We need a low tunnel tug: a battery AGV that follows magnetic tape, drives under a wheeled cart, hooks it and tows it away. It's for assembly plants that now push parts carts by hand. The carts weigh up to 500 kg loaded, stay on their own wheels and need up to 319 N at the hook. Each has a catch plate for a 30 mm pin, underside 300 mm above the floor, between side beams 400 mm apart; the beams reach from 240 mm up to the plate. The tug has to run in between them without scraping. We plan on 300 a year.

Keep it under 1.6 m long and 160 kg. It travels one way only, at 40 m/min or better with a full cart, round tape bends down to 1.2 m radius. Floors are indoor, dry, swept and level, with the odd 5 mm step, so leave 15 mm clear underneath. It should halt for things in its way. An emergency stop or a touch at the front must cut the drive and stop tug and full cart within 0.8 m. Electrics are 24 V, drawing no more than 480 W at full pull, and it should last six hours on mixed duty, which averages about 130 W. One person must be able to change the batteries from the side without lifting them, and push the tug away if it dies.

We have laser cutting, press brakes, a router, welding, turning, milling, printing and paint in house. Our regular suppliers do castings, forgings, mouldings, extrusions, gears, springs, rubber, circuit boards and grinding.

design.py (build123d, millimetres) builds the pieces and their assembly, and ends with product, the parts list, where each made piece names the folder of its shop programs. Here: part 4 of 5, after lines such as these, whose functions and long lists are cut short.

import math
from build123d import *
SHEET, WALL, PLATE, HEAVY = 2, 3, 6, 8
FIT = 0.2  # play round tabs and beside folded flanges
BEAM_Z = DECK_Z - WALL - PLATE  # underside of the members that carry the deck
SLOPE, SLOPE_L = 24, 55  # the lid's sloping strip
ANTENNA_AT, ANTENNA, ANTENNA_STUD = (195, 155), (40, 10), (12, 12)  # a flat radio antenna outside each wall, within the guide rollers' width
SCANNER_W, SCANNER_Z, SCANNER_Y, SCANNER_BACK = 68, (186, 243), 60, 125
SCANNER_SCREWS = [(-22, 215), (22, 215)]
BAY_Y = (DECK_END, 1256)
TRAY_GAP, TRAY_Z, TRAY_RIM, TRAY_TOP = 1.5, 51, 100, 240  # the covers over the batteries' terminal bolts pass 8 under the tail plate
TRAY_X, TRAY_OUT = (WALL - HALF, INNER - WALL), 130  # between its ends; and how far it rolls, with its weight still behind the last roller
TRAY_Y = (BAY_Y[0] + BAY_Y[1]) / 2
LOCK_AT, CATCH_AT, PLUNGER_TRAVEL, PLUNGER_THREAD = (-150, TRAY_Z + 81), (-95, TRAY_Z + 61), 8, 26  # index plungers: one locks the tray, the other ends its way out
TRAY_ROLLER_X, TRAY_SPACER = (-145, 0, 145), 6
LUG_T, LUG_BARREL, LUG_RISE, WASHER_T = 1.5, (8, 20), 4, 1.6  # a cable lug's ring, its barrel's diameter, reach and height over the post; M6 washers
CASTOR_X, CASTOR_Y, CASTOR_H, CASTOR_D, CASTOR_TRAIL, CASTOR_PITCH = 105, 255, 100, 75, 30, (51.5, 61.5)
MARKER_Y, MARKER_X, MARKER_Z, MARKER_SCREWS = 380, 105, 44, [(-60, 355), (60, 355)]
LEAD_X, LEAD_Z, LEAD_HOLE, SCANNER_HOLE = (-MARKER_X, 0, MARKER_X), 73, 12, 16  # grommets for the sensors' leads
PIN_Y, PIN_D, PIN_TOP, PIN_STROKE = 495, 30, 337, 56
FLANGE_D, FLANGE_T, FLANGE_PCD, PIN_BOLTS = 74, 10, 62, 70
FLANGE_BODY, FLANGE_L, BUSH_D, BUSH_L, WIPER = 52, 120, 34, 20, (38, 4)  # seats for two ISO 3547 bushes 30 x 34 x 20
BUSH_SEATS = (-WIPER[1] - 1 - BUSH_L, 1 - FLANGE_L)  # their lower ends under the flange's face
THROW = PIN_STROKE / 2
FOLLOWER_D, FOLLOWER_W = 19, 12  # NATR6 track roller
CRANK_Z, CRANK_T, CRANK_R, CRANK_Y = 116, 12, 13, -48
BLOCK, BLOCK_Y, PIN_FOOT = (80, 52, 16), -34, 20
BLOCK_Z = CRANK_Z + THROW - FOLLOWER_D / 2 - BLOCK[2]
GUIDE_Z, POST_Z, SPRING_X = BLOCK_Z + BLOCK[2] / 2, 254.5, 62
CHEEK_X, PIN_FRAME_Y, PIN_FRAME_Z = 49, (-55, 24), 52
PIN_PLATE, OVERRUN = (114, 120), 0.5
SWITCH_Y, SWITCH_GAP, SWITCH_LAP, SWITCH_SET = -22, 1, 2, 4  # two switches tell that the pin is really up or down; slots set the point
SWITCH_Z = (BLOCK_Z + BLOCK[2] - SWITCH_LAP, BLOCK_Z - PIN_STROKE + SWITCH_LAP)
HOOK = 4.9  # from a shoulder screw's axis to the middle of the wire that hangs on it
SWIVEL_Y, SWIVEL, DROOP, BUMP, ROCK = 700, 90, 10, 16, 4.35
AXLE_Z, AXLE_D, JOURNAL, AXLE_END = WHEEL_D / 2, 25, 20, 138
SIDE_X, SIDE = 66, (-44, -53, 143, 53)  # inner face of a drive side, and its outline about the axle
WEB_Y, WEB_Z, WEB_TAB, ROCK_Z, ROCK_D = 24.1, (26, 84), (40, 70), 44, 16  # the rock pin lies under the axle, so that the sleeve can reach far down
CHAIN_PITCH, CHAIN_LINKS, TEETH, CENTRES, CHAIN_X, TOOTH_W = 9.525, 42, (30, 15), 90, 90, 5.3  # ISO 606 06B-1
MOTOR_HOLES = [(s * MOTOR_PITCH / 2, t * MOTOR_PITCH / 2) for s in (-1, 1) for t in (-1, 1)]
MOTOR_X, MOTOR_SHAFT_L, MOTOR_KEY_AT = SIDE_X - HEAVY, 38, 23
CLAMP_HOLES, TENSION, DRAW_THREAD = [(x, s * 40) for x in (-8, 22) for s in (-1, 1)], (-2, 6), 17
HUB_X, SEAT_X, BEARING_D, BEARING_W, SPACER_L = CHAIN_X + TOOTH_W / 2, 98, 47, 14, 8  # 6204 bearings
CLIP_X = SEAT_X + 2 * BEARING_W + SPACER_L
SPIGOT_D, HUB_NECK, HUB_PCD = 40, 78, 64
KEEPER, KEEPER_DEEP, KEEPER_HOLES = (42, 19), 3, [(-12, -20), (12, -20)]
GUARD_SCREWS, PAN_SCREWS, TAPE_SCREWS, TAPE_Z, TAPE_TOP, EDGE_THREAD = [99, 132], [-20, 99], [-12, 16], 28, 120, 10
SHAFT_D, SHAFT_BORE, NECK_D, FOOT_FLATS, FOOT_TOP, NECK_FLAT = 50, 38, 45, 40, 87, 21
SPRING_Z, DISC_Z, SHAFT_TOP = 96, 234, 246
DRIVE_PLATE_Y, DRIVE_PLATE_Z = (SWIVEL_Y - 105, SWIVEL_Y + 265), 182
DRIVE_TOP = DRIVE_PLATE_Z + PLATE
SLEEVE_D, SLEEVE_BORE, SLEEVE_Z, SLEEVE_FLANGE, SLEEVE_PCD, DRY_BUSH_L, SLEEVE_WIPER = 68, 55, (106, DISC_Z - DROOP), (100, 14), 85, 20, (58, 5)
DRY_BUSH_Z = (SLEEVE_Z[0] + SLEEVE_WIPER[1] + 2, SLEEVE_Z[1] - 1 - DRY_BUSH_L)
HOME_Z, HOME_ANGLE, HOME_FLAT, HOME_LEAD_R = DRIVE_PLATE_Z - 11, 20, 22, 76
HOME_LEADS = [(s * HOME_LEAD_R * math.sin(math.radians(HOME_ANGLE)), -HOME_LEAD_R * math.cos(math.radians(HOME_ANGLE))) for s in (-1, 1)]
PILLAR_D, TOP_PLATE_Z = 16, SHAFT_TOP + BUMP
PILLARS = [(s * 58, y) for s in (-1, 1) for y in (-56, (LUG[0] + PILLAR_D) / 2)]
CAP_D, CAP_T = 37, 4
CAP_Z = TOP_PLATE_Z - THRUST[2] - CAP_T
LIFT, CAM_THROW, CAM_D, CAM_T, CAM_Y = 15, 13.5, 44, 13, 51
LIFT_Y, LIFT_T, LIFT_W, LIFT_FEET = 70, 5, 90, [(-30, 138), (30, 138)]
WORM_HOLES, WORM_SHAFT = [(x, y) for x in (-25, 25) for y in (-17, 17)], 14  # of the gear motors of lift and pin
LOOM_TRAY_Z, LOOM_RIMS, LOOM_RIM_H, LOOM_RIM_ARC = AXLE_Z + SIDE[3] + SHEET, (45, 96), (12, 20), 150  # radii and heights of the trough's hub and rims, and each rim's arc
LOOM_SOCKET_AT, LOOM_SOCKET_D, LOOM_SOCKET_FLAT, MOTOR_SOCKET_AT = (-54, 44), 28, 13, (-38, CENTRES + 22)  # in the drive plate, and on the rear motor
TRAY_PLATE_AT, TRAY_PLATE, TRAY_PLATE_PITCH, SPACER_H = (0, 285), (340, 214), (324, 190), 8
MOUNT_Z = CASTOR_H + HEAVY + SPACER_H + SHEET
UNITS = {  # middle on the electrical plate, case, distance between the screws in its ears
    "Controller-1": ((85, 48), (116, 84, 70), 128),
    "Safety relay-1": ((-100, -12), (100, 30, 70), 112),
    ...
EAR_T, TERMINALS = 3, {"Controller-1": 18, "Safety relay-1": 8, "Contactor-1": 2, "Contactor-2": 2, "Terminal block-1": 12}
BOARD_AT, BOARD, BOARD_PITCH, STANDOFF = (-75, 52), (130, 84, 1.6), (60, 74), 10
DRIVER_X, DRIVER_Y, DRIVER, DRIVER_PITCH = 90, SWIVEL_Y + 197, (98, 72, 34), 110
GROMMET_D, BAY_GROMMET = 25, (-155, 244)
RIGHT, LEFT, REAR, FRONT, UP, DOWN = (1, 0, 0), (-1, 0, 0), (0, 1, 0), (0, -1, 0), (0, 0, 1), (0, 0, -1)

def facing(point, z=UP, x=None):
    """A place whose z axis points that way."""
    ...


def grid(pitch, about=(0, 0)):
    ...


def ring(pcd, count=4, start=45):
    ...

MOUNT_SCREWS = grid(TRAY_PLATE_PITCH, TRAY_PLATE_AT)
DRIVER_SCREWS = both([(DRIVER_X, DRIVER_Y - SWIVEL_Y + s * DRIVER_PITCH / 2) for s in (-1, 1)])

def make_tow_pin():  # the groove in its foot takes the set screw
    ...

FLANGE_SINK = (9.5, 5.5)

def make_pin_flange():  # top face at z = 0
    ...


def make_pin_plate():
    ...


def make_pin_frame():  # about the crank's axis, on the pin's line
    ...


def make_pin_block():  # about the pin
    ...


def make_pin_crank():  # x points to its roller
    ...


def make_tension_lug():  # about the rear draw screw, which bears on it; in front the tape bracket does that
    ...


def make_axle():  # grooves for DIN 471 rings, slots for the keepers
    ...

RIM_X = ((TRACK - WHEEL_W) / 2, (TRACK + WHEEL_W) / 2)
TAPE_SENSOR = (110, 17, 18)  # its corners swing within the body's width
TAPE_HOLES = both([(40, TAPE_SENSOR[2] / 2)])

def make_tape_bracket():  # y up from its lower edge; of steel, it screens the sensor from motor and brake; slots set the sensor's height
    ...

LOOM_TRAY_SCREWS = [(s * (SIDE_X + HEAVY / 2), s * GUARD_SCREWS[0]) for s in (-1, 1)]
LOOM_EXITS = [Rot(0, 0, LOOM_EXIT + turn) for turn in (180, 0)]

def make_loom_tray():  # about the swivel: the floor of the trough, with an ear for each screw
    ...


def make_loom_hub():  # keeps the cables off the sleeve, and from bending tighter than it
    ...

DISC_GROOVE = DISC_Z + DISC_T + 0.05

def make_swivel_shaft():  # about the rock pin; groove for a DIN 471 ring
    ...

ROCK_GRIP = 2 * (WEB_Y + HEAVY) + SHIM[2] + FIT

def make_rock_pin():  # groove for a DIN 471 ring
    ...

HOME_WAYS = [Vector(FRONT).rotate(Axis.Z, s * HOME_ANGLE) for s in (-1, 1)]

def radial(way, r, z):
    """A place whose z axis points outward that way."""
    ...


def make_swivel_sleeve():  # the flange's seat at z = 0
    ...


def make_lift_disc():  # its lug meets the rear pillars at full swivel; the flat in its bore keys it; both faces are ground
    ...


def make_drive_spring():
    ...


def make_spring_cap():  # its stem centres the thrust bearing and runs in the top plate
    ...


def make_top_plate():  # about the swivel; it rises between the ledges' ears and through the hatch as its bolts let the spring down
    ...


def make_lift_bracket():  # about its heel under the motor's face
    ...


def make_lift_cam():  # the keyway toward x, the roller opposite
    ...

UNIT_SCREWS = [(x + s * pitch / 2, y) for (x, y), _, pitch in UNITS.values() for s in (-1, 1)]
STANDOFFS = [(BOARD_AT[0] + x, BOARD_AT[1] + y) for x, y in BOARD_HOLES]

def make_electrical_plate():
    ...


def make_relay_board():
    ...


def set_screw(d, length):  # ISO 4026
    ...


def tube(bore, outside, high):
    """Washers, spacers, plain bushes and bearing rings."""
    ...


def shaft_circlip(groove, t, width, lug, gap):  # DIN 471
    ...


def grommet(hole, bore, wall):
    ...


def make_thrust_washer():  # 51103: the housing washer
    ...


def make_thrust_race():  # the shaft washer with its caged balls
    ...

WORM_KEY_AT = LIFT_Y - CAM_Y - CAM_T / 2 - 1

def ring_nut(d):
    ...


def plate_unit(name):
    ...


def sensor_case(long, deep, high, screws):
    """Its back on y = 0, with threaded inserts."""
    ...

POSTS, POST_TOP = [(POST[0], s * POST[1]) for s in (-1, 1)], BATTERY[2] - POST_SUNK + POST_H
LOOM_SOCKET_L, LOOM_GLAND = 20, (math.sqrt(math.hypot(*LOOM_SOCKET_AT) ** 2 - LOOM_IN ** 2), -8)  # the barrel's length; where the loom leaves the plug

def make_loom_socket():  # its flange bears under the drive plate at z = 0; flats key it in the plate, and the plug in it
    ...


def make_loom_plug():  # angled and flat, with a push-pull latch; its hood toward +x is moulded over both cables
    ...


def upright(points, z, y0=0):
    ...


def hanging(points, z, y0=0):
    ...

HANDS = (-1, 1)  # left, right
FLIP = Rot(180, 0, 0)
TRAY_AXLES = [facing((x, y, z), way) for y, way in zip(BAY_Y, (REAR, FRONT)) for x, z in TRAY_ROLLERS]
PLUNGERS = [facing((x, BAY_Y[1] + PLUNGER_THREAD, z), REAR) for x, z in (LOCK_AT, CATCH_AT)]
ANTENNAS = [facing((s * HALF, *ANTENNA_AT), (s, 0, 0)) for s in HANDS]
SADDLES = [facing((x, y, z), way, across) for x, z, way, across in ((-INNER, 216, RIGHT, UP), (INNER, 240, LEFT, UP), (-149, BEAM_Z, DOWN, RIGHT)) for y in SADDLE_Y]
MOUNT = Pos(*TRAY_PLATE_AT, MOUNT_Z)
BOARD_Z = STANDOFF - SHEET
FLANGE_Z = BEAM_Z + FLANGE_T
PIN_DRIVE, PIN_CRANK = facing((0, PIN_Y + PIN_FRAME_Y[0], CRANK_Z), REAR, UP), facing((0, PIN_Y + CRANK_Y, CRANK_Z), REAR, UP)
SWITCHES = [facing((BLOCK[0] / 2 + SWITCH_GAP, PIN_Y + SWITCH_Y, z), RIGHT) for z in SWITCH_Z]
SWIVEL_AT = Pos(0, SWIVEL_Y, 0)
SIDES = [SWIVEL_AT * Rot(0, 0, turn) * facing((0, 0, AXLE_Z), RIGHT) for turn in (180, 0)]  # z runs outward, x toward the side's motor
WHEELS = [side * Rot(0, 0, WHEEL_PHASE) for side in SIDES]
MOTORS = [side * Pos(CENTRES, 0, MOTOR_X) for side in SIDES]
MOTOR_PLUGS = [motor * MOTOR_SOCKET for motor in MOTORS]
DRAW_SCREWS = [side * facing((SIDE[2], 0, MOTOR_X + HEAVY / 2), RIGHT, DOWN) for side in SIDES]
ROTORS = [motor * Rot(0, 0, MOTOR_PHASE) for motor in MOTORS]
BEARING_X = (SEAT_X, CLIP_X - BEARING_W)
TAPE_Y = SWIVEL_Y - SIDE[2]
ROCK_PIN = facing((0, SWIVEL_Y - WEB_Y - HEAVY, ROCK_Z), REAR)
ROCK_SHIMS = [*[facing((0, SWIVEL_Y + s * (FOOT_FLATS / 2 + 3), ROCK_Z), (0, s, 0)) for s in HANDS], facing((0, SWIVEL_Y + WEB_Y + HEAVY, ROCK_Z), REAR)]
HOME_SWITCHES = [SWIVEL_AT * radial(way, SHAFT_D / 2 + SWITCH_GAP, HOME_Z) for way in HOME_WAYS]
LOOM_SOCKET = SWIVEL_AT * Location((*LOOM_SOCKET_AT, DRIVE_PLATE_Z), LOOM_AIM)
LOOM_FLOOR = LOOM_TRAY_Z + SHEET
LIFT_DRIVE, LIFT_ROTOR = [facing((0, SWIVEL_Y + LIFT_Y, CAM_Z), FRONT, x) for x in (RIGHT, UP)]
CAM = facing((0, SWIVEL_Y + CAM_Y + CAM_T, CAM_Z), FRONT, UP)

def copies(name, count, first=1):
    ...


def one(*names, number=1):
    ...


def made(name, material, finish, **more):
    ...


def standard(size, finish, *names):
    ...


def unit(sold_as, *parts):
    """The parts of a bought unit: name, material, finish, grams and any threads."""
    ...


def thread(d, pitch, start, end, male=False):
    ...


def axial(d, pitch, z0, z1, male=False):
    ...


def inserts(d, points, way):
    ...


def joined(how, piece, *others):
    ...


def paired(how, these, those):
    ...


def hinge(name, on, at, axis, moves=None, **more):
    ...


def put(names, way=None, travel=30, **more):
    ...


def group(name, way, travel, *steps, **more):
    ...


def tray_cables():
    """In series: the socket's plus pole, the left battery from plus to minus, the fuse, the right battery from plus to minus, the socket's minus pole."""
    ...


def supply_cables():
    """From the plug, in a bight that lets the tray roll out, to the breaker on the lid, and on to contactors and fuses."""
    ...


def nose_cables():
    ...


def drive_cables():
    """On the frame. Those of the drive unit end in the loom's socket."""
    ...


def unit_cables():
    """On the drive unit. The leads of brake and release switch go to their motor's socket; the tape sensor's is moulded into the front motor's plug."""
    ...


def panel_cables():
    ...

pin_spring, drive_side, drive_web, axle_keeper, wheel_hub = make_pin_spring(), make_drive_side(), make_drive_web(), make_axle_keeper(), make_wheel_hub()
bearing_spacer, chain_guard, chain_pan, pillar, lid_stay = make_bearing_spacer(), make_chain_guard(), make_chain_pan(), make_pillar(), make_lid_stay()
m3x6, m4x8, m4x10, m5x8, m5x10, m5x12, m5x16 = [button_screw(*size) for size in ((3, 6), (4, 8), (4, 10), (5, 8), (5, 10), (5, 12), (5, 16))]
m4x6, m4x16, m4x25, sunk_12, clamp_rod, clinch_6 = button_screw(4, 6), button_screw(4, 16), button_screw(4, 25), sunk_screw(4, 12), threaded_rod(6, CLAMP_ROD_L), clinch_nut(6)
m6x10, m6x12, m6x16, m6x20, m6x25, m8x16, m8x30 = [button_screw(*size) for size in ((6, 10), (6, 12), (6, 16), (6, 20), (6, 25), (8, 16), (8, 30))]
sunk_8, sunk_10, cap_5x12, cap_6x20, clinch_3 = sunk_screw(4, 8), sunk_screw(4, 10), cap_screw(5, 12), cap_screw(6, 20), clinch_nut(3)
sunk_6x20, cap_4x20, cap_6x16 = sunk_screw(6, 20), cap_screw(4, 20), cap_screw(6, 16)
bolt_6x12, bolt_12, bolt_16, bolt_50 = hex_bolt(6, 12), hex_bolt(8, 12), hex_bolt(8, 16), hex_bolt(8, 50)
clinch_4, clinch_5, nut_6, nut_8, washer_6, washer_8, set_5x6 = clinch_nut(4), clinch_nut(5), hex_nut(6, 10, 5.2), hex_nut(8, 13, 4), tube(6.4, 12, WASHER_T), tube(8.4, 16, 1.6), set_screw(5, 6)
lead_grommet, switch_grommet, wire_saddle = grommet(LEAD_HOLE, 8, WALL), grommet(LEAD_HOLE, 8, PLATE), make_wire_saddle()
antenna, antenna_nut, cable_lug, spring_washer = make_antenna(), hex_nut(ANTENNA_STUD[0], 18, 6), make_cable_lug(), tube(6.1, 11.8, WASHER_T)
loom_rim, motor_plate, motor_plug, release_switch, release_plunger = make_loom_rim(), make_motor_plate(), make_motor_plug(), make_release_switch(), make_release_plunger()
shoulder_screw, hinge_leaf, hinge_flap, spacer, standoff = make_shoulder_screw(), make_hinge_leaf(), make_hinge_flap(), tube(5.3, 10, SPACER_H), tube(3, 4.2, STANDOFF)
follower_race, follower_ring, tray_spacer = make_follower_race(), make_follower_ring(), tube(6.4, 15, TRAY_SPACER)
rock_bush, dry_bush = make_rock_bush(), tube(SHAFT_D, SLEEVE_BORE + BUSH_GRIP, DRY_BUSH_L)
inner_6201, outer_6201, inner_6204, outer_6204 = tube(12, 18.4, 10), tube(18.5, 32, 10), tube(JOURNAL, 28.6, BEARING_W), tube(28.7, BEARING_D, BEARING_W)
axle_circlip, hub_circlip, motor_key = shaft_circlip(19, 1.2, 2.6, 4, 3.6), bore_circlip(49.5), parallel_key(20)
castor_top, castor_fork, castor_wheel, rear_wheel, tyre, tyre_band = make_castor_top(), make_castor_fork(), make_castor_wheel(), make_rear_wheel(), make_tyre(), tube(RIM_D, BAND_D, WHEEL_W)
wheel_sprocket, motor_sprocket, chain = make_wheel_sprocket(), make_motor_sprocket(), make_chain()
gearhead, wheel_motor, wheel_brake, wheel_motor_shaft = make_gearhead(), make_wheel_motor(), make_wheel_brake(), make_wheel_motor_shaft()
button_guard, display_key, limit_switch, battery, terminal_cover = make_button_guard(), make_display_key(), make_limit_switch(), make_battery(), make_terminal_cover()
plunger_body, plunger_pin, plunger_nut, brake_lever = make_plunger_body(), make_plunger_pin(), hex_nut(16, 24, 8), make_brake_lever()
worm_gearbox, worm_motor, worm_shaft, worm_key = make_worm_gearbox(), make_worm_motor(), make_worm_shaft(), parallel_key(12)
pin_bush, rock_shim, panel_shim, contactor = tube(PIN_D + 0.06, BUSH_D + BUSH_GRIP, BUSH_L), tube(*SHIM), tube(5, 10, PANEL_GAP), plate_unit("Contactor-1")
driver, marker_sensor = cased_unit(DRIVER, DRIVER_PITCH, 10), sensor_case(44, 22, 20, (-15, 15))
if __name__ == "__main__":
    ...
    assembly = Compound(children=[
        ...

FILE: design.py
        *[facing((x, MARKER_Y, LEAD_Z), REAR) * lead_grommet for x in LEAD_X],  # Sensor grommet

        *[p * spacer for p in upright(MOUNT_SCREWS, CASTOR_H + HEAVY)],  # Plate spacer
        MOUNT * Pos(0, 0, -SHEET) * make_electrical_plate(),  # Electrical plate-1
        *[p * m5x16 for p in upright(MOUNT_SCREWS, MOUNT_Z)],  # Plate screw
        MOUNT * Pos(UNITS["Controller-1"][0]) * plate_unit("Controller-1"),  # Controller-1
        MOUNT * Pos(UNITS["Terminal block-1"][0]) * plate_unit("Terminal block-1"),  # Terminal block-1
        MOUNT * Pos(UNITS["Radio-1"][0]) * plate_unit("Radio-1"),  # Radio-1
        *[p * antenna for p in ANTENNAS],  # Antenna
        *[p * Pos(0, 0, -WALL) * FLIP * antenna_nut for p in ANTENNAS],  # Antenna nut
        MOUNT * Pos(UNITS["Safety relay-1"][0]) * plate_unit("Safety relay-1"),  # Safety relay-1
        *[MOUNT * Pos(UNITS[name][0]) * contactor for name in copies("Contactor", 2)],  # Contactor
        MOUNT * Pos(UNITS["Driver fuses-1"][0]) * plate_unit("Driver fuses-1"),  # Driver fuses-1
        MOUNT * Pos(UNITS["Fuse holder-1"][0]) * plate_unit("Fuse holder-1"),  # Fuse holder-1
        MOUNT * Pos(UNITS["Alarm-1"][0]) * plate_unit("Alarm-1"),  # Alarm-1
        *[MOUNT * p * m4x8 for p in upright(UNIT_SCREWS, EAR_T)],  # Unit screw
        *[MOUNT * p * clinch_4 for p in hanging(UNIT_SCREWS, -SHEET)],  # Unit nut
        *[MOUNT * p * standoff for p in upright(STANDOFFS, -SHEET)],  # Standoff
        MOUNT * Pos(*BOARD_AT, BOARD_Z) * make_relay_board(),  # Relay board-1
        *[MOUNT * p * m3x6 for p in upright(STANDOFFS, BOARD_Z + BOARD[2])],  # Board screw
        *[Location((s * DRIVER_X, DRIVER_Y, DRIVE_TOP), (0, 0, 90)) * driver for s in HANDS],  # Motor driver
        *[p * m4x8 for p in upright(DRIVER_SCREWS, DRIVE_TOP + EAR_T, SWIVEL_Y)],  # Driver screw
        facing((BAY_GROMMET[0], BAY_Y[0] - PLATE, BAY_GROMMET[1]), FRONT) * grommet(GROMMET_D, 19, PLATE),  # Grommet-1
        LOOM_SOCKET * make_loom_socket(),  # Loom socket-1
        LOOM_SOCKET * Pos(0, 0, PLATE) * ring_nut(LOOM_SOCKET_D),  # Loom socket nut-1
        LOOM_SOCKET * make_loom_plug(),  # Loom plug-1
        *[p * wire_saddle for p in SADDLES],  # Wire saddle

        Pos(0, PIN_Y, BEAM_Z - HEAVY) * make_pin_plate(),  # Pin plate-1
        Pos(0, PIN_Y, CRANK_Z) * make_pin_frame(),  # Pin frame-1
        *[p * m8x16 for p in upright(grid((PIN_BOLTS, PIN_BOLTS)), BEAM_Z + PLATE, PIN_Y)],  # Pin module screw
        Pos(0, PIN_Y, FLANGE_Z) * make_pin_flange(),  # Pin flange-1
        *[p * cap_5x12 for p in upright(ring(FLANGE_PCD), FLANGE_Z - FLANGE_SINK[1], PIN_Y)],  # Flange screw
        *[Pos(0, PIN_Y, FLANGE_Z + z) * pin_bush for z in BUSH_SEATS],  # Pin bush
        Pos(0, PIN_Y, FLANGE_Z - WIPER[1]) * tube(PIN_D, WIPER[0] + FIT, WIPER[1]),  # Wiper-1
        Pos(0, PIN_Y, BLOCK_Z) * make_tow_pin(),  # Tow pin-1
        Pos(0, PIN_Y, BLOCK_Z) * make_pin_block(),  # Pin block-1
        facing((0, PIN_Y + PIN_FOOT / 2 + 7, GUIDE_Z), REAR) * set_screw(6, 8),  # Pin set screw-1
        *[facing((s * BLOCK[0] / 2, PIN_Y, GUIDE_Z), (s, 0, 0)) * shoulder_screw for s in HANDS],  # Guide screw
        *[facing((s * CHEEK_X, PIN_Y, POST_Z), (s, 0, 0)) * shoulder_screw for s in HANDS],  # Spring post
        *[facing((s * (CHEEK_X - WALL), PIN_Y, POST_Z), (-s, 0, 0)) * nut_6 for s in HANDS],  # Post nut
        *[Location((s * SPRING_X, PIN_Y, GUIDE_Z - HOOK), (0, 0, 90)) * pin_spring for s in HANDS],  # Pin spring
        PIN_DRIVE * worm_gearbox,  # Pin gearbox-1
        PIN_DRIVE * worm_motor,  # Pin motor-1
        PIN_DRIVE * worm_shaft,  # Pin motor shaft-1
        *[PIN_DRIVE * p * m5x10 for p in upright(WORM_HOLES, WALL)],  # Pin motor screw
        PIN_DRIVE * facing((WORM_SHAFT / 2 - 3, 0, WORM_KEY_AT), RIGHT, UP) * worm_key,  # Crank key-1
        PIN_CRANK * make_pin_crank(),  # Pin crank-1
        PIN_CRANK * facing((-CRANK_R, 0, CRANK_T / 2), LEFT) * set_screw(4, 6),  # Crank set screw-1
        PIN_CRANK * Pos(THROW, 0, CRANK_T + FOLLOWER_W) * m6x20,  # Crank roller screw-1
        PIN_CRANK * Pos(THROW, 0, CRANK_T) * follower_race,  # Crank roller race-1
        PIN_CRANK * Pos(THROW, 0, CRANK_T) * follower_ring,  # Crank roller-1
        *[p * limit_switch for p in SWITCHES],  # Limit switch
        *[facing((x, PIN_Y + SWITCH_Y, z), way) * nut_8 for z in SWITCH_Z for x, way in ((CHEEK_X - WALL, LEFT), (CHEEK_X, RIGHT))],  # Switch nut

        *[side * Pos(0, 0, SIDE_X) * drive_side for side in SIDES],  # Drive side
        *[facing((0, SWIVEL_Y + y, ROCK_Z), FRONT) * drive_web for y in (-WEB_Y, WEB_Y + HEAVY)],  # Drive web
        SIDES[1] * make_axle(),  # Axle-1
        *[side * Pos(0, 0, SIDE_X + HEAVY) * axle_keeper for side in SIDES],  # Axle keeper
        *[side * p * m5x10 for side in SIDES for p in upright(KEEPER_HOLES, SIDE_X + HEAVY + WALL)],  # Keeper screw
        *[p * Pos(0, 0, HUB_X) * wheel_hub for p in WHEELS],  # Wheel hub
        *[p * Pos(0, 0, RIM_X[0]) * tyre for p in WHEELS],  # Tyre
        *[p * Pos(0, 0, RIM_X[0]) * tyre_band for p in WHEELS],  # Tyre band
        *[p * Pos(0, 0, x) * inner_6204 for p in WHEELS for x in BEARING_X],  # Wheel bearing inner ring
        *[p * Pos(0, 0, x) * outer_6204 for p in WHEELS for x in BEARING_X],  # Wheel bearing outer ring
        *[p * Pos(0, 0, SEAT_X + BEARING_W) * bearing_spacer for p in WHEELS],  # Bearing spacer
        *[p * Pos(0, 0, CLIP_X) * hub_circlip for p in WHEELS],  # Hub circlip
        *[p * Pos(0, 0, CLIP_X) * axle_circlip for p in WHEELS],  # Axle circlip
        *[p * Pos(0, 0, CHAIN_X) * wheel_sprocket for p in WHEELS],  # Wheel sprocket
        *[p * q * m6x16 for p in WHEELS for q in hanging(ring(HUB_PCD), HUB_X - TOOTH_W)],  # Sprocket screw
        *[p * gearhead for p in MOTORS],  # Gearhead
        *[p * wheel_motor for p in MOTORS],  # Wheel motor
        *[p * wheel_brake for p in MOTORS],  # Wheel brake
        *[p * brake_lever for p in MOTORS],  # Brake lever
        *[p * release_switch for p in MOTORS],  # Release switch
        *[p * release_plunger for p in MOTORS],  # Release plunger
        *[p * wheel_motor_shaft for p in ROTORS],  # Wheel motor shaft
        *[p * motor_plate for p in MOTORS],  # Motor plate
        *[p * q * sunk_6x20 for p in MOTORS for q in upright(MOTOR_HOLES, HEAVY)],  # Gearhead screw
        *[p * q * washer_6 for p in MOTORS for q in upright(CLAMP_HOLES, 2 * HEAVY)],  # Motor plate washer
        *[p * q * cap_6x16 for p in MOTORS for q in upright(CLAMP_HOLES, 2 * HEAVY + WASHER_T)],  # Motor plate screw
        *[p * facing((4.5, 0, MOTOR_KEY_AT), RIGHT, UP) * motor_key for p in ROTORS],  # Motor key
        *[p * Pos(0, 0, CHAIN_X - MOTOR_X) * motor_sprocket for p in ROTORS],  # Motor sprocket
        *[p * facing((15.5, 0, CHAIN_X - MOTOR_X - 10), RIGHT) * set_5x6 for p in ROTORS],  # Sprocket set screw
        DRAW_SCREWS[1] * make_tension_lug(),  # Tension lug-1
        *[DRAW_SCREWS[1] * Pos(-HEAVY, y, WALL) * m4x10 for y in TAPE_SCREWS],  # Tension lug screw
        *[p * Pos(0, 0, WALL) * cap_4x20 for p in DRAW_SCREWS],  # Draw screw
        *[side * Pos(0, 0, CHAIN_X) * chain for side in SIDES],  # Chain
        *[side * Pos(0, 0, SIDE_X) * chain_guard for side in SIDES],  # Chain guard
        SWIVEL_AT * Pos(0, 0, LOOM_TRAY_Z) * make_loom_tray(),  # Loom tray-1
        *[Pos(0, SWIVEL_Y, LOOM_FLOOR) * way * loom_rim for way in LOOM_EXITS],  # Loom rim
        Pos(0, SWIVEL_Y, LOOM_FLOOR) * make_loom_hub(),  # Loom hub-1
        *[p * m4x10 for p in upright(LOOM_TRAY_SCREWS, LOOM_FLOOR, SWIVEL_Y)],  # Loom tray screw
        *[side * facing((GUARD_SCREWS[1], SIDE[3] + SHEET, SIDE_X + HEAVY / 2), REAR) * m4x8 for side in SIDES],  # Guard screw
        *[p * motor_plug for p in MOTOR_PLUGS],  # Motor plug
        *[side * Pos(0, 0, SIDE_X) * chain_pan for side in SIDES],  # Chain pan
        *[side * facing((x, SIDE[1] - SHEET, SIDE_X + HEAVY / 2), FRONT) * m4x8 for side in SIDES for x in PAN_SCREWS],  # Pan screw
        facing((0, TAPE_Y, TAPE_Z), FRONT) * make_tape_bracket(),  # Tape bracket-1
        *[facing((-SIDE_X - HEAVY / 2, TAPE_Y - WALL, AXLE_Z + z), FRONT) * m4x10 for z in TAPE_SCREWS],  # Tape bracket screw

        *[facing((x, TAPE_Y - WALL, TAPE_Z + z), FRONT) * spacer for x, z in TAPE_HOLES],  # Tape sensor spacer
        Pos(0, TAPE_Y - WALL - SPACER_H, TAPE_Z + TAPE_SENSOR[2] / 2) * sensor_case(*TAPE_SENSOR, [x for x, _ in TAPE_HOLES]),  # Tape sensor-1
        *[facing((x, TAPE_Y, TAPE_Z + z), REAR) * m4x16 for x, z in TAPE_HOLES],  # Tape sensor screw

        Pos(0, SWIVEL_Y, ROCK_Z) * make_swivel_shaft(),  # Swivel shaft-1
        *[facing((0, SWIVEL_Y + s * FOOT_FLATS / 2, ROCK_Z), (0, s, 0)) * rock_bush for s in HANDS],  # Rock bush
        ROCK_PIN * make_rock_pin(),  # Rock pin-1
        *[p * rock_shim for p in ROCK_SHIMS],  # Rock shim
        ROCK_PIN * Pos(0, 0, ROCK_GRIP) * shaft_circlip(15.2, 1, 2.2, 3.7, 3.3),  # Rock pin circlip-1
        Pos(0, SWIVEL_Y, DRIVE_TOP) * make_swivel_sleeve(),  # Swivel sleeve-1
        *[Pos(0, SWIVEL_Y, z) * dry_bush for z in DRY_BUSH_Z],  # Swivel bush
        Pos(0, SWIVEL_Y, SLEEVE_Z[0]) * tube(SHAFT_D, SLEEVE_WIPER[0] + FIT, SLEEVE_WIPER[1]),  # Swivel wiper-1
        *[p * limit_switch for p in HOME_SWITCHES],  # Swivel switch
        *[SWIVEL_AT * radial(way, SLEEVE_D / 2, HOME_Z) * nut_8 for way in HOME_WAYS],  # Swivel switch nut
        *[p * switch_grommet for p in upright(HOME_LEADS, DRIVE_TOP, SWIVEL_Y)],  # Switch grommet
        *[p * cap_6x20 for p in upright(ring(SLEEVE_PCD), DRIVE_TOP + SLEEVE_FLANGE[1], SWIVEL_Y)],  # Sleeve screw
        Pos(0, SWIVEL_Y, DISC_Z) * make_lift_disc(),  # Lift disc-1
        Pos(0, SWIVEL_Y, DISC_GROOVE) * shaft_circlip(42.5, 1.75, 4.7, 6.7, 5.6),  # Disc circlip-1
        Pos(0, SWIVEL_Y, SPRING_Z) * make_drive_spring(),  # Drive spring-1
        Pos(0, SWIVEL_Y, CAP_Z) * make_spring_cap(),  # Spring cap-1
        Pos(0, SWIVEL_Y, CAP_Z + CAP_T) * make_thrust_race(),  # Thrust bearing race-1
        Pos(0, SWIVEL_Y, TOP_PLATE_Z - 3) * make_thrust_washer(),  # Thrust bearing washer-1
        *[p * pillar for p in upright(PILLARS, DRIVE_TOP, SWIVEL_Y)],  # Pillar
        Pos(0, SWIVEL_Y, TOP_PLATE_Z) * make_top_plate(),  # Top plate-1
        *[p * bolt_16 for p in hanging(PILLARS, DRIVE_PLATE_Z, SWIVEL_Y)],  # Pillar bolt
        *[p * bolt_50 for p in upright(PILLARS, TOP_PLATE_Z + PLATE, SWIVEL_Y)],  # Top plate bolt

        Pos(0, SWIVEL_Y + LIFT_Y, DRIVE_TOP) * make_lift_bracket(),  # Lift bracket-1
        *[p * m6x12 for p in upright(LIFT_FEET, DRIVE_TOP + LIFT_T, SWIVEL_Y)],  # Lift bracket screw
        LIFT_DRIVE * worm_gearbox,  # Lift gearbox-1
        LIFT_DRIVE * worm_motor,  # Lift motor-1
        LIFT_ROTOR * worm_shaft,  # Lift motor shaft-1
        *[LIFT_DRIVE * p * m5x12 for p in upright(WORM_HOLES, LIFT_T)],  # Lift motor screw
        LIFT_ROTOR * facing((WORM_SHAFT / 2 - 3, 0, WORM_KEY_AT), RIGHT, UP) * worm_key,  # Cam key-1
        CAM * make_lift_cam(),  # Lift cam-1
        CAM * facing((WORM_SHAFT / 2 + 12, 0, CAM_T / 2), RIGHT) * set_screw(5, 10),  # Cam set screw-1
        CAM * Pos(-CAM_THROW, 0, CAM_T + FOLLOWER_W) * m6x20,  # Cam roller screw-1
        CAM * Pos(-CAM_THROW, 0, CAM_T) * follower_race,  # Cam roller race-1
        CAM * Pos(-CAM_THROW, 0, CAM_T) * follower_ring,  # Cam roller-1
    ])

    S235, DC01, C45, FREE_CUTTING, ALLOY = "mild steel S235", "steel DC01", "steel C45", "free-cutting steel 11SMnPb30", "aluminium 5052-H32"
    WHITE, GREY, ZINC, BLACK, BRIGHT, DARK = "#dfe3da paint", "#6f7489 paint", "zinc steel", "blackened steel", "bright steel", "black plastic"
    FRAME = ["Right wall", "Left wall", "Nose plate", "Castor plate", "Hinge bar", "Lid lug", "Pin beam", "Deck rail", "Drive plate", "Front bulkhead", "Rear bulkhead", "Bay floor", "Tail panel", "Tail plate", "Centre strap"]
    TABBED = one("Castor plate", "Drive plate", "Front bulkhead", "Rear bulkhead")
    BUTTED = one("Nose plate", "Hinge bar", "Pin beam", "Bay floor", "Tail panel", "Tail plate")
    NAMES = {1: "left", 2: "right"}
    OUT = {1: LEFT, 2: RIGHT}
    IN = {1: RIGHT, 2: LEFT}
    STRIP_UP = [0, -math.sin(math.radians(SLOPE)), math.cos(math.radians(SLOPE))]
    STRIP_DOWN = [-v for v in STRIP_UP]
    BARREL_22, BARREL_16 = axial(22, 1.5, -13, 0, True), axial(16, 1, -13, 0, True)
    UNSCREWED = 3600
    PIN_AXIS, SWIVEL_AXIS = [0, PIN_Y, FLANGE_Z - FLANGE_L / 2], [0, SWIVEL_Y, DRIVE_TOP]

    def wheel_steps(k):
        """A hub gets its tyre, bearings and sprocket on the bench, and slides on to the axle."""
        near, far = [one("Wheel bearing inner ring", "Wheel bearing outer ring", number=n) for n in (2 * k - 1, 2 * k)]
        return [*group(f"{NAMES[k]} drive wheel", OUT[k], 70, put(f"Wheel hub-{k}"), put(one("Tyre", "Tyre band", number=k), OUT[k], 50), put(near, OUT[k], 50), put(f"Bearing spacer-{k}", OUT[k], 40), put(far, OUT[k]), put(f"Hub circlip-{k}", OUT[k]),
                       put(f"Wheel sprocket-{k}", IN[k]), put(copies("Sprocket screw", 4, 4 * k - 3), IN[k])),
                put(f"Axle circlip-{k}", OUT[k])]

    def motor_steps(k):
        keyway = (ROTORS[k - 1] * Pos(1, 0, 0)).position - ROTORS[k - 1].position
        return [*group(f"{NAMES[k]} gearmotor", IN[k], 40, put(one("Gearhead", "Wheel motor", "Wheel brake", "Brake lever", "Release switch", "Release plunger", "Wheel motor shaft", number=k)),
                       put(f"Motor plate-{k}", OUT[k], 40), put(copies("Gearhead screw", 4, 4 * k - 3), OUT[k]), put(f"Motor key-{k}", keyway, 10)),
                put(copies("Motor plate washer", 4, 4 * k - 3), OUT[k]), put(copies("Motor plate screw", 4, 4 * k - 3), OUT[k]), put(f"Motor sprocket-{k}", OUT[k], 40), put(f"Sprocket set screw-{k}", keyway, 15)]

    CABLES = [*tray_cables(), *supply_cables(), *nose_cables(), *drive_cables(), *unit_cables(), *panel_cables()]

    product = {
        "name": "Tunnel tug AGV",
        "yearly": 300,
        "pieces": {
            **{name: entry for piece in (*FRAME, "Deck", "Hatch ledge", "Hatch", "End bridge") for name, entry in made(piece, S235, WHITE).items()},
            **made("Lid", DC01, WHITE), **made("Lid stay", S235, WHITE), **made("Breaker well", DC01, WHITE), **made("Shelf", DC01, WHITE), **made("Battery tray", DC01, WHITE), **made("Front panel", DC01, GREY),
            **made("Breaker strap", DC01, ZINC), **made("Tray end", S235, WHITE), **made("Tray rail", S235, ZINC), **made("Battery clamp", S235, "#343f52 paint"),
            **made("Rear axle", C45, ZINC), **made("Axle tube", S235, ZINC), **made("Traction weight", S235, "dark grey paint"),
            **made("Legend plate", "acrylic", "#7b8194 plastic"), **made("Card cover", "acrylic", "clear"),
            **made("Bumper", "rubber EPDM", "#6d7184 rubber"), **made("Clamp strip", S235, ZINC), **made("Scanner bracket", S235, ZINC), **made("Battery pad", "rubber NBR", "black rubber"),
            **made("Guide roller", C45, "chrome"), **made("Roller stud", FREE_CUTTING, ZINC),
            **made("Marker bracket", ALLOY, "aluminium"), **made("Tape bracket", S235, ZINC), **made("Electrical plate", "galvanised steel DX51D", ZINC), **made("Relay board", "FR4", "green plastic"),
            **made("Pin plate", S235, ZINC), **made("Pin frame", S235, ZINC), **made("Pin flange", C45, BLACK), **made("Tow pin", "hardened shaft steel", "#6a6866 steel"),
            **made("Pin block", C45, BLACK), **made("Pin crank", C45, BLACK), **made("Pin spring", "spring steel", ZINC),
            **made("Drive side", S235, "dark grey paint"), **made("Drive web", S235, "dark grey paint"), **made("Axle", C45, BRIGHT), **made("Axle keeper", S235, ZINC),
            **made("Motor plate", S235, ZINC), **made("Tension lug", S235, ZINC), **made("Loom tray", DC01, "dark grey paint"), **made("Loom rim", DC01, "dark grey paint"), **made("Loom hub", S235, "dark grey paint"),
            **made("Wheel hub", C45, BLACK), **made("Bearing spacer", S235, BRIGHT), **made("Chain guard", DC01, ZINC), **made("Chain pan", DC01, ZINC),
            **made("Swivel shaft", "alloy steel 42CrMo4", "ground steel"), **made("Rock pin", C45, BRIGHT), **made("Swivel sleeve", C45, BLACK), **made("Lift disc", C45, BLACK),
            **made("Drive spring", "spring steel", BLACK), **made("Spring cap", FREE_CUTTING, BLACK), **made("Pillar", FREE_CUTTING, ZINC), **made("Top plate", S235, ZINC),
            **made("Lift bracket", S235, ZINC), **made("Lift cam", C45, BLACK),

            # Screws of the drive unit, suspension, lift, pin module, battery clamp, weights, bumper, safety scanner, castors and rollers, and all set screws, are fitted with medium threadlocker
            **standard("ISO10642 M4x8", ZINC, "Hatch screw", "Panel screw"), **standard("ISO10642 M4x10", ZINC, "Deck screw"), **standard("ISO10642 M4x12", ZINC, "Tray rail screw"), **standard("ISO10642 M6x20", BLACK, "Gearhead screw"),
            **standard("ISO7380 M3x6", ZINC, "Display screw", "Board screw"), **standard("ISO7380 M4x6", ZINC, "Breaker rail screw", "Main fuse screw", "Strap screw", "Lip screw"), **standard("ISO7380 M4x25", ZINC, "Socket screw"),
            **standard("ISO7380 M4x8", ZINC, "Safety scanner screw", "Bumper screw", "Sensor screw", "Unit screw", "Driver screw", "Guard screw", "Pan screw"),
            **standard("ISO7380 M4x10", ZINC, "Scanner screw", "Scanner foot screw", "Loom tray screw", "Tension lug screw", "Tape bracket screw"), **standard("ISO7380 M4x16", ZINC, "Tape sensor screw"), **standard("ISO7380 M5x8", ZINC, "Hinge screw", "Handle screw"),
            **standard("ISO7380 M5x10", ZINC, "Bridge screw", "Marker bracket screw", "Keeper screw", "Well screw", "Pin motor screw"), **standard("ISO7380 M5x12", ZINC, "Stay screw", "Lift motor screw"), **standard("ISO7380 M5x16", ZINC, "Plate screw"),
            **standard("ISO7380 M6x10", ZINC, "Lid screw", "Shelf screw"), **standard("ISO7380 M6x12", ZINC, "Bridge foot screw", "Lift bracket screw"), **standard("ISO7380 M6x16", BLACK, "Sprocket screw"),
            **standard("ISO7380 M6x20", BLACK, "Crank roller screw", "Cam roller screw"), **standard("ISO7380 M6x25", ZINC, "Tray roller screw"),
            **standard("ISO7380 M8x16", BLACK, "Pin module screw", "Weight screw"), **standard("ISO7380 M8x30", ZINC, "Roller screw"),
            **standard("ISO4017 M8x12", ZINC, "Castor bolt"), **standard("ISO4017 M8x16", ZINC, "Pillar bolt"), **standard("ISO4017 M8x50", ZINC, "Top plate bolt"),
            # A chain is set from the side arch, with the tug on the floor: the plate's screws with the unit straight, the draw screw with it swung across
            **standard("ISO4762 M6x16", BLACK, "Motor plate screw"), **standard("ISO4762 M4x20", BLACK, "Draw screw"), **standard("ISO4017 M6x12", ZINC, "Terminal bolt"),
            **standard("ISO4762 M5x12", BLACK, "Flange screw"), **standard("ISO4762 M6x20", BLACK, "Sleeve screw"), **standard("ROD M6x190", ZINC, "Clamp rod"),
            **standard("ISO4026 M4x6", BLACK, "Crank set screw"), **standard("ISO4026 M5x6", BLACK, "Sprocket set screw"), **standard("ISO4026 M5x10", BLACK, "Cam set screw"), **standard("ISO4026 M6x8", BLACK, "Pin set screw"),
            **standard("ISO4032 M6", ZINC, "Post nut", "Clamp rod nut"), **standard("ISO4035 M8x1", ZINC, "Switch nut", "Swivel switch nut"), **standard("ISO4035 M16x1.5", ZINC, "Plunger nut"), **standard("ISO4035 M12x1", ZINC, "Antenna nut"),
            **standard("ISO7089 M6", ZINC, "Motor plate washer", "Terminal washer"), **standard("ISO7089 M8", ZINC, "Roller washer"),
            **standard("CLINCH M3", ZINC, "Display nut"), **standard("CLINCH M4", ZINC, "Panel nut", "Unit nut", "Breaker rail nut"), **standard("CLINCH M5", ZINC, "Well nut", "Handle nut", "Stay nut"),
            **standard("CLINCH M6", ZINC, "Clamp nut"), **standard("STANDOFF M3x10", ZINC, "Standoff"),
            **standard("BEARING 6201", BRIGHT, "Roller bearing inner ring", "Roller bearing outer ring"), **standard("BEARING 6204", BRIGHT, "Wheel bearing inner ring", "Wheel bearing outer ring"),
            **unit("shoulder screw 8 x 25, M6, ISO 7379, 12.9", *[(name, "alloy steel 12.9", BLACK, 17, axial(6, 1, -2.6, -11, True)) for name in ("Guide screw", "Spring post")]),
            **{name: {"bought": size, "material": "spring steel", "finish": BLACK, "grams": grams, "flexible": True} for name, size, grams in (
                ("Rock pin circlip", "shaft circlip DIN 471 16 x 1", 0.7), ("Axle circlip", "shaft circlip DIN 471 20 x 1.2", 1.3), ("Disc circlip", "shaft circlip DIN 471 45 x 1.75", 7.5),
                ("Rear axle circlip", "shaft circlip DIN 471 15 x 1", 0.7), ("Hub circlip", "bore circlip DIN 472 47 x 1.75", 6.5))},
            **unit("parallel key DIN 6885 A 5 x 5 x 20", ("Motor key", C45, BRIGHT, 3.7)), **unit("parallel key DIN 6885 A 5 x 5 x 12", ("Cam key", C45, BRIGHT, 2.1), ("Crank key", C45, BRIGHT, 2.1)),
            **unit("shim ring DIN 988 16 x 22 x 1", ("Rock shim", "steel", BRIGHT, 1.4)), **unit("shim ring DIN 988 5 x 10 x 0.5", ("Panel shim", "steel", BRIGHT, 0.2)),
            **unit("shim ring DIN 988 15 x 21 x 1.5", ("Rear wheel washer", "steel", BRIGHT, 2)), **unit("top-hat rail EN 60715 TH 35-7.5, 60 long", ("Breaker rail", "steel", ZINC, 21)),
            **unit("index plunger M16x1.5, pin 8, travel 8, no rest position", ("Tray plunger", "steel", BLACK, 35, axial(16, 1.5, -1, -PLUNGER_THREAD, True)), ("Tray plunger pin", "steel", DARK, 35)),
            **unit("folding chest handle 100 wide, spring return, stop at 90 degrees, 40 kg", ("Tray handle plate", "steel", ZINC, 100), ("Tray handle", "steel", ZINC, 120)),
            **unit("spacer sleeve 5.3 x 10 x 8", ("Plate spacer", "aluminium", "aluminium", 1.2), ("Tape sensor spacer", "aluminium", "aluminium", 1.2)), **unit("spacer sleeve 6.4 x 15 x 6", ("Tray roller spacer", "steel", ZINC, 6.8)),
            **unit("self-adhesive wire saddle 32 x 30", ("Wire saddle", "PA6", "white plastic", 4.5)), **unit("rubber grommet 19 bore, 25 hole, 6 wall", ("Grommet", "rubber", "black rubber", 3)),
            **unit("rubber grommet 8 bore, 12 hole, 3 wall", ("Sensor grommet", "rubber", "black rubber", 0.8)), **unit("rubber grommet 8 bore, 12 hole, 6 wall", ("Switch grommet", "rubber", "black rubber", 1)),
            **unit("rubber cable bush 4.4 x 7.4 x 8", ("Lead bush", "rubber", "black rubber", 0.4)),
            **unit("butt hinge 48 x 36, one leaf for welding", ("Hinge leaf", "steel", WHITE, 14), ("Hinge flap", "steel", WHITE, 11)),

            **unit("wrapped composite bush 30 x 34 x 20", ("Pin bush", "steel with PTFE lining", "bronze", 30)), **unit("rod wiper 30 x 38 x 4", ("Wiper", "rubber NBR", "black rubber", 2)),
            **unit("rod wiper 50 x 58 x 5", ("Swivel wiper", "rubber NBR", "black rubber", 4)),
            **unit("wrapped bush 50 x 55 x 20, PTFE on steel", ("Swivel bush", "steel with PTFE lining", "bronze", 63)), **unit("sintered bush, flanged, 16 x 22 x 16", ("Rock bush", "sintered bronze", "bronze", 24)),
            **unit("axial ball bearing 51103", ("Thrust bearing washer", "bearing steel 100Cr6", "ground steel", 9.6), ("Thrust bearing race", "bearing steel 100Cr6", "ground steel", 16.4)),
            **{name: entry for use in ("Tray", "Crank", "Cam") for name, entry in unit("needle track roller NATR6, 6 x 19 x 12", (f"{use} roller race", "bearing steel 100Cr6", BLACK, 7), (f"{use} roller", "bearing steel 100Cr6", "ground steel", 13)).items()},
            **unit("swivel castor 75 x 25, polyurethane, 100 high, 75 kg", ("Castor top", "steel", ZINC, 153), ("Castor fork", "steel", ZINC, 194), ("Castor wheel", "polyurethane", "#b5402c plastic", 87)),
            **unit("wheel 100 x 32, polyurethane, two sealed ball bearings, bore 15, hub 36, 150 kg", ("Rear wheel race", "steel", BRIGHT, 45), ("Rear wheel", "polyurethane", "#b5402c plastic", 210)),
            **unit("press-on tyre 150 x 40, bore 110, non-marking rubber 75 Shore A on a steel band", ("Tyre", "rubber", "grey rubber", 335), ("Tyre band", "steel", BLACK, 335)),
            **unit("plate sprocket 06B-1, 30 teeth, bore 40, four holes", ("Wheel sprocket", C45, BLACK, 200)),
            **unit("sprocket 06B-1, 15 teeth, bore 15 with keyway and set screw hole", ("Motor sprocket", C45, BLACK, 165, thread(5, 0.8, (17, 0, -10), (9.8, 0, -10)))),
            **unit("roller chain 06B-1, simplex, 42 pitches", ("Chain", "steel", BLACK, 162)),
            **unit("brushless gear motor 24 V 200 W 3000 rpm, 15:1 gearhead, Hall sensors, 24 V spring-applied brake 0.4 N m with latching hand release and its positive-opening NC switch",
                   ("Gearhead", "aluminium", "aluminium", 1350, *inserts(6, [(x, y, 0) for x, y in MOTOR_HOLES], (0, 0, -16))),
                   ("Wheel motor", "aluminium", "black paint", 1700), ("Wheel brake", "steel", "black paint", 350), ("Brake lever", "steel", "#c0281e paint", 23), ("Wheel motor shaft", "steel", BRIGHT, 92),
                   ("Release switch", "PA6", DARK, 3), ("Release plunger", "acetal (POM)", "red plastic", 0.1)),
            **unit("worm gear motor 24 V 45 W, 18 rpm, 10 N m, self-locking, with two position switches", ("Pin gearbox", "aluminium", "aluminium", 520, *inserts(5, [(x, y, 0) for x, y in WORM_HOLES], (0, 0, -10))),
                   ("Pin motor", "steel", "black paint", 650), ("Pin motor shaft", "steel", BRIGHT, 55)),
            **unit("worm gear motor 24 V 45 W, 10 rpm, 18 N m, self-locking, with two position switches", ("Lift gearbox", "aluminium", "aluminium", 520, *inserts(5, [(x, y, 0) for x, y in WORM_HOLES], (0, 0, -10))),
                   ("Lift motor", "steel", "black paint", 650), ("Lift motor shaft", "steel", BRIGHT, 55)),

            **unit("gel lead-acid battery 12 V 40 Ah, M6 terminals", ("Battery", "ABS", "#343f52 plastic", 13200, *inserts(6, [(x, y, POST_TOP) for x, y in POSTS], (0, 0, -10)))),
            **unit("terminal boot, red, for a 16 post with an M6 bolt", ("Plus terminal cover", "rubber", "#a82c28 rubber", 5)), **unit("terminal boot, black, for a 16 post with an M6 bolt", ("Terminal cover", "rubber", "black rubber", 5)),
            **unit("tubular cable lug 6 mm2, M6", ("Cable lug", "copper", "nickel", 4)), **unit("spring washer DIN 127 B 6", ("Terminal spring washer", "spring steel", ZINC, 0.8)),
            **unit("fuse holder with 50 A fuse, 32 V", ("Main fuse", "PA6", DARK, 45)),
            **unit("battery connector pair, 2 poles, keyed, 50 A", ("Battery socket", "PC", "#e39a1f plastic", 60), ("Battery plug", "PC", "#d9d6d2 plastic", 50)),
            **unit("circuit breaker and main switch, 2 poles, 60 V DC 40 A, for a 35 mm rail", ("Breaker", "PA6", "#e4e2dc plastic", 215), ("Breaker toggle", "PA6", "#c8404c plastic", 5)),
            **unit("fuse holder with 10 A fuse", ("Fuse holder", "PA6", DARK, 40)), **unit("fuse block with two 20 A fuses and a minus bar", ("Driver fuses", "PA6", DARK, 55)),
            **unit("DC contactor 50 A, coil 24 V 4 W with varistor, mirror contact", ("Contactor", "PA6", DARK, 190)),
            **unit("safety relay 24 V, PL e, two channels with cross-fault detection, second input pair for a scanner's OSSD outputs, monitored reset, 3 NO 6 A", ("Safety relay", "PA6", "yellow plastic", 200)),
            **unit("safety laser scanner 24 V, PL d, 80 x 80 x 95, protective field 3 m, switchable fields, two OSSD outputs, with mounting plate", ("Safety scanner", "aluminium", "yellow plastic", 740), ("Safety scanner window", "PC", DARK, 60)),
            **unit("angled hybrid motor plug, keyed, push-pull, 3 poles 20 A and 9 poles 2 A, moulded on its cable", ("Motor plug", "PA6", DARK, 20)),
            **unit("hybrid connector pair, keyed, push-pull, 6 poles 20 A and 22 poles 2 A", ("Loom socket", "zinc", "nickel", 45, axial(LOOM_SOCKET_D, 1.5, 0, LOOM_SOCKET_L, True)), ("Loom plug", "zinc", "nickel", 70)),
            **unit("terminal block, 12 ways, 40 A", ("Terminal block", "PA6", "grey plastic", 120)), **unit("programmable controller 24 V, 32 inputs, 16 outputs, 2 analogue inputs and 2 analogue outputs 0 to 10 V, RS-485", ("Controller", "ABS", "#c9cbc6 plastic", 480)),
            **unit("flat antenna 2.4 GHz, 40 x 10, M12 stud, for metal walls, with coaxial lead", ("Antenna", "ASA", DARK, 25, axial(ANTENNA_STUD[0], 1, 0, -ANTENNA_STUD[1], True))),
            **unit("radio modem 24 V, 2.4 GHz, two antenna sockets", ("Radio", "ABS", DARK, 70)), **unit("melody alarm 24 V 3 W", ("Alarm", "ABS", DARK, 45)),
            **unit("brushless motor driver 24 V, 15 A, 30 A peak", ("Motor driver", "aluminium", "black paint", 280)),
            **unit("laser obstacle scanner 24 V, 3 m, with stop output", ("Scanner", "ABS", "#3552b8 plastic", 140, *inserts(4, [(x, SCANNER_BACK - SCANNER_Y, z - SCANNER_Z[0]) for x, z in SCANNER_SCREWS], (0, -8, 0))),
                   ("Scanner head", "PC", "#2b2b33 plastic", 150), ("Scanner ring", "PC", "#e08a3c plastic", 8), ("Scanner cap", "aluminium", "#a9abae paint", 4)),
            **unit("magnetic guide sensor 24 V, analogue 0 to 10 V, 110 long", ("Tape sensor", "aluminium", "black paint", 80, *inserts(4, [(x, 0, 0) for x, _ in TAPE_HOLES], (0, -8, 0)))),
            **unit("radio tag reader 24 V", ("Tag reader", "ABS", DARK, 95, *inserts(4, [(x, 0, 0) for x in (-30, 30)], (0, -8, 0)))),
            **unit("magnetic marker sensor 24 V", ("Marker sensor", "ABS", DARK, 35, *inserts(4, [(x, 0, 0) for x in (-15, 15)], (0, -8, 0)))),
            **unit("inductive proximity switch M8, 24 V, 2 mm", *[(name, "brass", "nickel", 12, axial(8, 1, 0, 30, True)) for name in ("Limit switch", "Swivel switch")]),
            **unit("pressure-sensitive contact strip switch 16 x 4, two normally closed loops, 24 V", ("Bumper switch", "PVC", "yellow plastic", 30)),
            **unit("battery gauge 24 V, snap-in, 45 x 29", ("Battery gauge", "ABS", "#3d3d46 plastic", 25), ("Battery gauge window", "PC", "#c8404c plastic", 0.5), ("Battery gauge green window", "PC", "#3f7a52 plastic", 0.2)),
            **unit("route display 24 V, three digits, four keys", ("Display", "ABS", "#4b5066 plastic", 50), ("Display digits", "PC", "#5f9a45 plastic", 2), ("Display key", "PC", "#e6e6ea plastic", 0.2)),
            **unit("signal beacon 24 V 2 W, 28 mm, M16 stem", ("Beacon base", "ABS", "#b4b6b4 plastic", 20, BARREL_16), ("Beacon lens", "PC", "#f0b070 plastic", 12), ("Beacon top", "PC", "clear", 16)),
            **unit("emergency stop legend disc 52 mm", ("Stop disc", "PVC", "#d9b52e plastic", 2.4)),
            **unit("emergency stop switch 22 mm, metal collar, 40 mm mushroom, twist release, 3 NC", ("Stop button", "zinc", "chrome", 45, BARREL_22), ("Stop button head", "PA6", "#a8283c plastic", 14), ("Stop button contacts", "PA6", "grey plastic", 28)),
            **unit("key switch 22 mm, 2 positions, 2 NO, with two keys", ("Key switch", "PA6", DARK, 14, BARREL_22), ("Key", "brass", "#6b6a66 steel", 35), ("Key switch contacts", "PA6", "grey plastic", 28)),
            **unit("pilot lamp 22 mm, 24 V LED", ("Power lamp", "PA6", DARK, 18, BARREL_22), ("Power lamp lens", "PC", "#f5bd8c plastic", 3)),
            **unit("buzzer 22 mm, 24 V", ("Buzzer", "PA6", DARK, 20, BARREL_22), ("Buzzer cap", "PA6", "#33343c plastic", 3)),
            **unit("industrial push button 22 mm, momentary, lit, 24 V, 1 NO + 1 NC", ("Push button", "PA6", DARK, 12, BARREL_22), ("Push button contacts", "PA6", "grey plastic", 28),
                   ("Start cap", "PC", "#19d48a plastic", 3), ("Halt cap", "PC", "#f58232 plastic", 3), ("Reset cap", "PC", "#c4ae52 plastic", 3)),
            **unit("lever switch 16 mm, 2 positions, 24 V", ("Mode switch", "PA6", DARK, 8, BARREL_16), ("Mode switch lever", "brass", "chrome", 2)),
            **unit("push button 16 mm, momentary, lit, 24 V", ("Route button", "PA6", DARK, 7, BARREL_16), ("Route button cap", "PC", "#a82c48 plastic", 1)),
            **unit("push button 16 mm, momentary, 24 V", ("Jog button", "PA6", DARK, 7, BARREL_16), ("Jog button cap", "PA6", "#33343c plastic", 1)),
            **unit("signal lamp 16 mm, square, 24 V LED", ("Status lamp", "PA6", "#2f6b4f plastic", 7, BARREL_16), ("Status lamp lens", "PC", "#2fc98a plastic", 1)),
            **unit("guard for a 16 mm push button", ("Button guard", "PC", "clear", 1.2)),
            **unit("fixing ring M22 x 1.5", ("Fixing ring", "PA6", "grey plastic", 1.2, axial(22, 1.5, 0, 5))), **unit("fixing ring M28 x 1.5", ("Loom socket nut", "brass", "nickel", 12, axial(LOOM_SOCKET_D, 1.5, 0, 5))),
            **unit("fixing ring M16 x 1", *[(name, "PA6", "grey plastic", 0.6, axial(16, 1, 0, 5)) for name in ("Small fixing ring", "Strip nut", "Beacon nut")]),
        },
        "bodies": {
            "frame": one("Right wall"),
            "lid": [*one("Lid", "Breaker well", "Breaker strap", "Breaker rail", "Breaker", "Breaker toggle", "Display", "Display digits", "Legend plate"), *[c for name in ("Well nut", "Well screw", "Display key", "Display screw", "Display nut", "Strip nut") for c in copies(name, 4)],
                    *[c for name in ("Hinge flap", "Lid stay", "Breaker rail nut", "Breaker rail screw", "Jog button", "Jog button cap", "Status lamp", "Status lamp lens") for c in copies(name, 2)]],
            "stop head": one("Stop button head"),
            "tray": [*one("Battery tray", "Battery clamp", "Main fuse", "Battery socket", "Battery plug"), *[c for name in ("Battery pad", "Handle nut", "Handle screw") for c in copies(name, 8)],
                     *[c for name in ("Cable lug", "Terminal washer", "Terminal spring washer", "Terminal bolt") for c in copies(name, 4)],
                     *[c for name in ("Tray end", "Tray handle plate", "Battery", "Plus terminal cover", "Terminal cover", "Clamp rod", "Clamp rod nut", "Clamp nut", "Main fuse screw", "Socket screw") for c in copies(name, 2)]],
            "tray lock": ["Tray plunger pin-1"], "tray catch": ["Tray plunger pin-2"],
            **{f"tray roller {n}": [f"Tray roller-{n}"] for n in range(1, 7)},
            "pin": [*one("Tow pin", "Pin block", "Pin set screw"), *copies("Guide screw", 2)],
            "pin crank": one("Pin motor shaft", "Crank key", "Pin crank", "Crank set screw", "Crank roller race", "Crank roller screw"),
            "crank roller": one("Crank roller"),
            "swivel": [*one("Swivel shaft", "Lift disc", "Disc circlip"), *copies("Rock bush", 2), *copies("Rock shim", 2)],
            "spring seat": one("Spring cap", "Thrust bearing race"),
            "lift cam": one("Lift motor shaft", "Cam key", "Lift cam", "Cam set screw", "Cam roller race", "Cam roller screw"),
            "cam roller": one("Cam roller"),
            "drive frame": [*one("Axle", "Rock pin", "Rock pin circlip", "Tape bracket", "Tape sensor", "Loom tray", "Loom hub", "Tension lug"), "Rock shim-3",
                            *[c for name in ("Motor plate", "Draw screw", "Tension lug screw", "Release switch", "Motor plug", "Guard screw", "Loom rim", "Loom tray screw", "Tape sensor spacer") for c in copies(name, 2)],
                            *[c for name in ("Drive side", "Drive web", "Axle keeper", "Axle circlip", "Gearhead", "Wheel motor", "Wheel brake", "Chain", "Chain guard", "Chain pan", "Tape bracket screw", "Tape sensor screw") for c in copies(name, 2)],
                            *[c for name in ("Keeper screw", "Pan screw", "Wheel bearing inner ring") for c in copies(name, 4)],
                            *[c for name in ("Gearhead screw", "Motor plate washer", "Motor plate screw") for c in copies(name, 8)]],
            **{body: members for k, hand in NAMES.items() for body, members in {
                f"{hand} wheel": [*one("Wheel hub", "Tyre", "Tyre band", "Bearing spacer", "Hub circlip", "Wheel sprocket", number=k), *copies("Wheel bearing outer ring", 2, 2 * k - 1), *copies("Sprocket screw", 4, 4 * k - 3)],
                f"{hand} motor": one("Wheel motor shaft", "Motor key", "Motor sprocket", "Sprocket set screw", number=k),
                f"{hand} castor": [f"Castor fork-{k}"], f"{hand} castor wheel": [f"Castor wheel-{k}"], f"{hand} rear wheel": [f"Rear wheel-{k}"],
                f"{hand} guide roller": one("Guide roller", "Roller bearing outer ring", number=k), f"{hand} lid screw": [f"Lid screw-{k}"],
                f"{hand} handle": [f"Tray handle-{k}"], f"{hand} brake lever": [f"Brake lever-{k}"], f"{hand} release switch": [f"Release plunger-{k}"]}.items()},
        },
        # Seams that the deck lies on are welded from below.
        "joins": [
            *joined("weld", "Right wall-1", *TABBED, *BUTTED, "Lid lug-2", "Deck rail-2"), *joined("weld", "Left wall-1", *TABBED, *BUTTED, "Lid lug-1", "Deck rail-1"),
            *joined("weld", "Pin beam-1", *copies("Deck rail", 2)), *joined("weld", "Front bulkhead-1", "Bay floor-1", "Centre strap-1"), *joined("weld", "Rear bulkhead-1", "Bay floor-1", "Tail plate-1"),
            *joined("weld", "Tail plate-1", "Tail panel-1"), *joined("weld", "Deck-1", *copies("Hatch ledge", 2)), *joined("weld", "Lid-1", *copies("Hinge flap", 2), *copies("Lid stay", 2)), *joined("weld", "Pin plate-1", "Pin frame-1"),
            *[join for web in copies("Drive web", 2) for join in joined("weld", web, *copies("Drive side", 2))], *joined("weld", "Battery tray-1", *copies("Tray end", 2)),
            *joined("weld", "Loom tray-1", "Loom hub-1", *copies("Loom rim", 2)),  # from outside the trough
            *joined("press", "Breaker strap-1", *copies("Well nut", 4), *copies("Breaker rail nut", 2)), *joined("press", "Front panel-1", *copies("Panel nut", 4)), *joined("press", "Battery tray-1", *copies("Clamp nut", 2)),
            *paired("press", ["Tray end-1"] * 4 + ["Tray end-2"] * 4, copies("Handle nut", 8)),
            *joined("press", "Lid-1", *copies("Display nut", 4)), *paired("press", one("Left wall", "Right wall"), copies("Stay nut", 2)),
            *joined("press", "Electrical plate-1", *copies("Standoff", 6), *copies("Unit nut", len(UNIT_SCREWS))), *joined("press", "Pin flange-1", "Wiper-1", *copies("Pin bush", 2)),
            *joined("press", "Spring cap-1", "Thrust bearing race-1"), *joined("press", "Swivel sleeve-1", "Swivel wiper-1", *copies("Swivel bush", 2)),
            *joined("press", "Swivel shaft-1", *copies("Rock bush", 2)), *paired("press", copies("Wheel hub", 2), copies("Tyre band", 2)), *paired("press", copies("Guide roller", 2), copies("Roller bearing outer ring", 2)),
            *paired("press", ["Wheel hub-1"] * 2 + ["Wheel hub-2"] * 2, copies("Wheel bearing outer ring", 4)),
            *joined("snap", "Breaker rail-1", "Breaker-1"), *joined("snap", "Shelf-1", "Battery gauge-1"), *joined("snap", "Front bulkhead-1", "Grommet-1"), *joined("snap", "Drive plate-1", *copies("Switch grommet", 2)),
            *joined("snap", "Marker bracket-1", *copies("Sensor grommet", 3)), *joined("press", "Shelf-1", "Lead bush-1"), *paired("press", copies("Battery", 2) * 2, copies("Plus terminal cover", 2) + copies("Terminal cover", 2)),
            *joined("glue", "Battery gauge-1", "Battery gauge window-1", "Battery gauge green window-1"), *joined("glue", "Safety scanner-1", "Safety scanner window-1"), *joined("glue", "Shelf-1", "Card cover-1"), *joined("glue", "Bumper-1", "Bumper switch-1"),
            *paired("glue", ["Tray end-1"] * 2 + ["Tray end-2"] * 2 + ["Battery tray-1"] * 4, copies("Battery pad", 8)),
            *paired("glue", ["Left wall-1"] * 2 + ["Right wall-1"] * 2 + ["Deck rail-1"] * 2, copies("Wire saddle", 6)),
        ],
        "joints": [
            hinge("pin crank", "frame", PIN_CRANK.position, REAR),
            hinge("crank roller", "pin crank", (PIN_CRANK * Pos(THROW, 0, CRANK_T + FOLLOWER_W / 2)).position, REAR),
            {"name": "pin", "type": "slide", "on": "frame", "moves": "pin", "at": PIN_AXIS, "axis": list(UP), "range": [-PIN_STROKE - OVERRUN, OVERRUN]},
            {"name": "swivel", "type": "turn-slide", "on": "frame", "moves": "swivel", "at": SWIVEL_AXIS, "axis": list(UP), "range": {"slide": [-DROOP, BUMP], "turn": [-SWIVEL, SWIVEL]}},
            hinge("spring seat", "frame", (0, SWIVEL_Y, TOP_PLATE_Z), UP),
            hinge("rock", "swivel", (0, SWIVEL_Y, ROCK_Z), REAR, "drive frame", range=[-ROCK, ROCK], after={"lift cam": 180}, holds_by="load"),
            hinge("lift cam", "frame", CAM.position, REAR),
            hinge("cam roller", "lift cam", (CAM * Pos(-CAM_THROW, 0, CAM_T + FOLLOWER_W / 2)).position, REAR),
            *[{"name": name, "type": "slide", "on": "frame", "moves": name, "at": list(place.position), "axis": list(REAR), "range": [0, PLUNGER_TRAVEL]} for name, place in zip(("tray lock", "tray catch"), PLUNGERS)],
            {"name": "tray", "type": "slide", "on": "frame", "moves": "tray", "at": [0, TRAY_Y, TRAY_Z], "axis": list(LEFT), "range": [0, TRAY_OUT], "after": {"tray lock": PLUNGER_TRAVEL}},
            *[hinge(f"tray roller {n}", "frame", (place * Pos(0, 0, TRAY_SPACER + FOLLOWER_W / 2)).position, REAR) for n, place in enumerate(TRAY_AXLES, 1)],
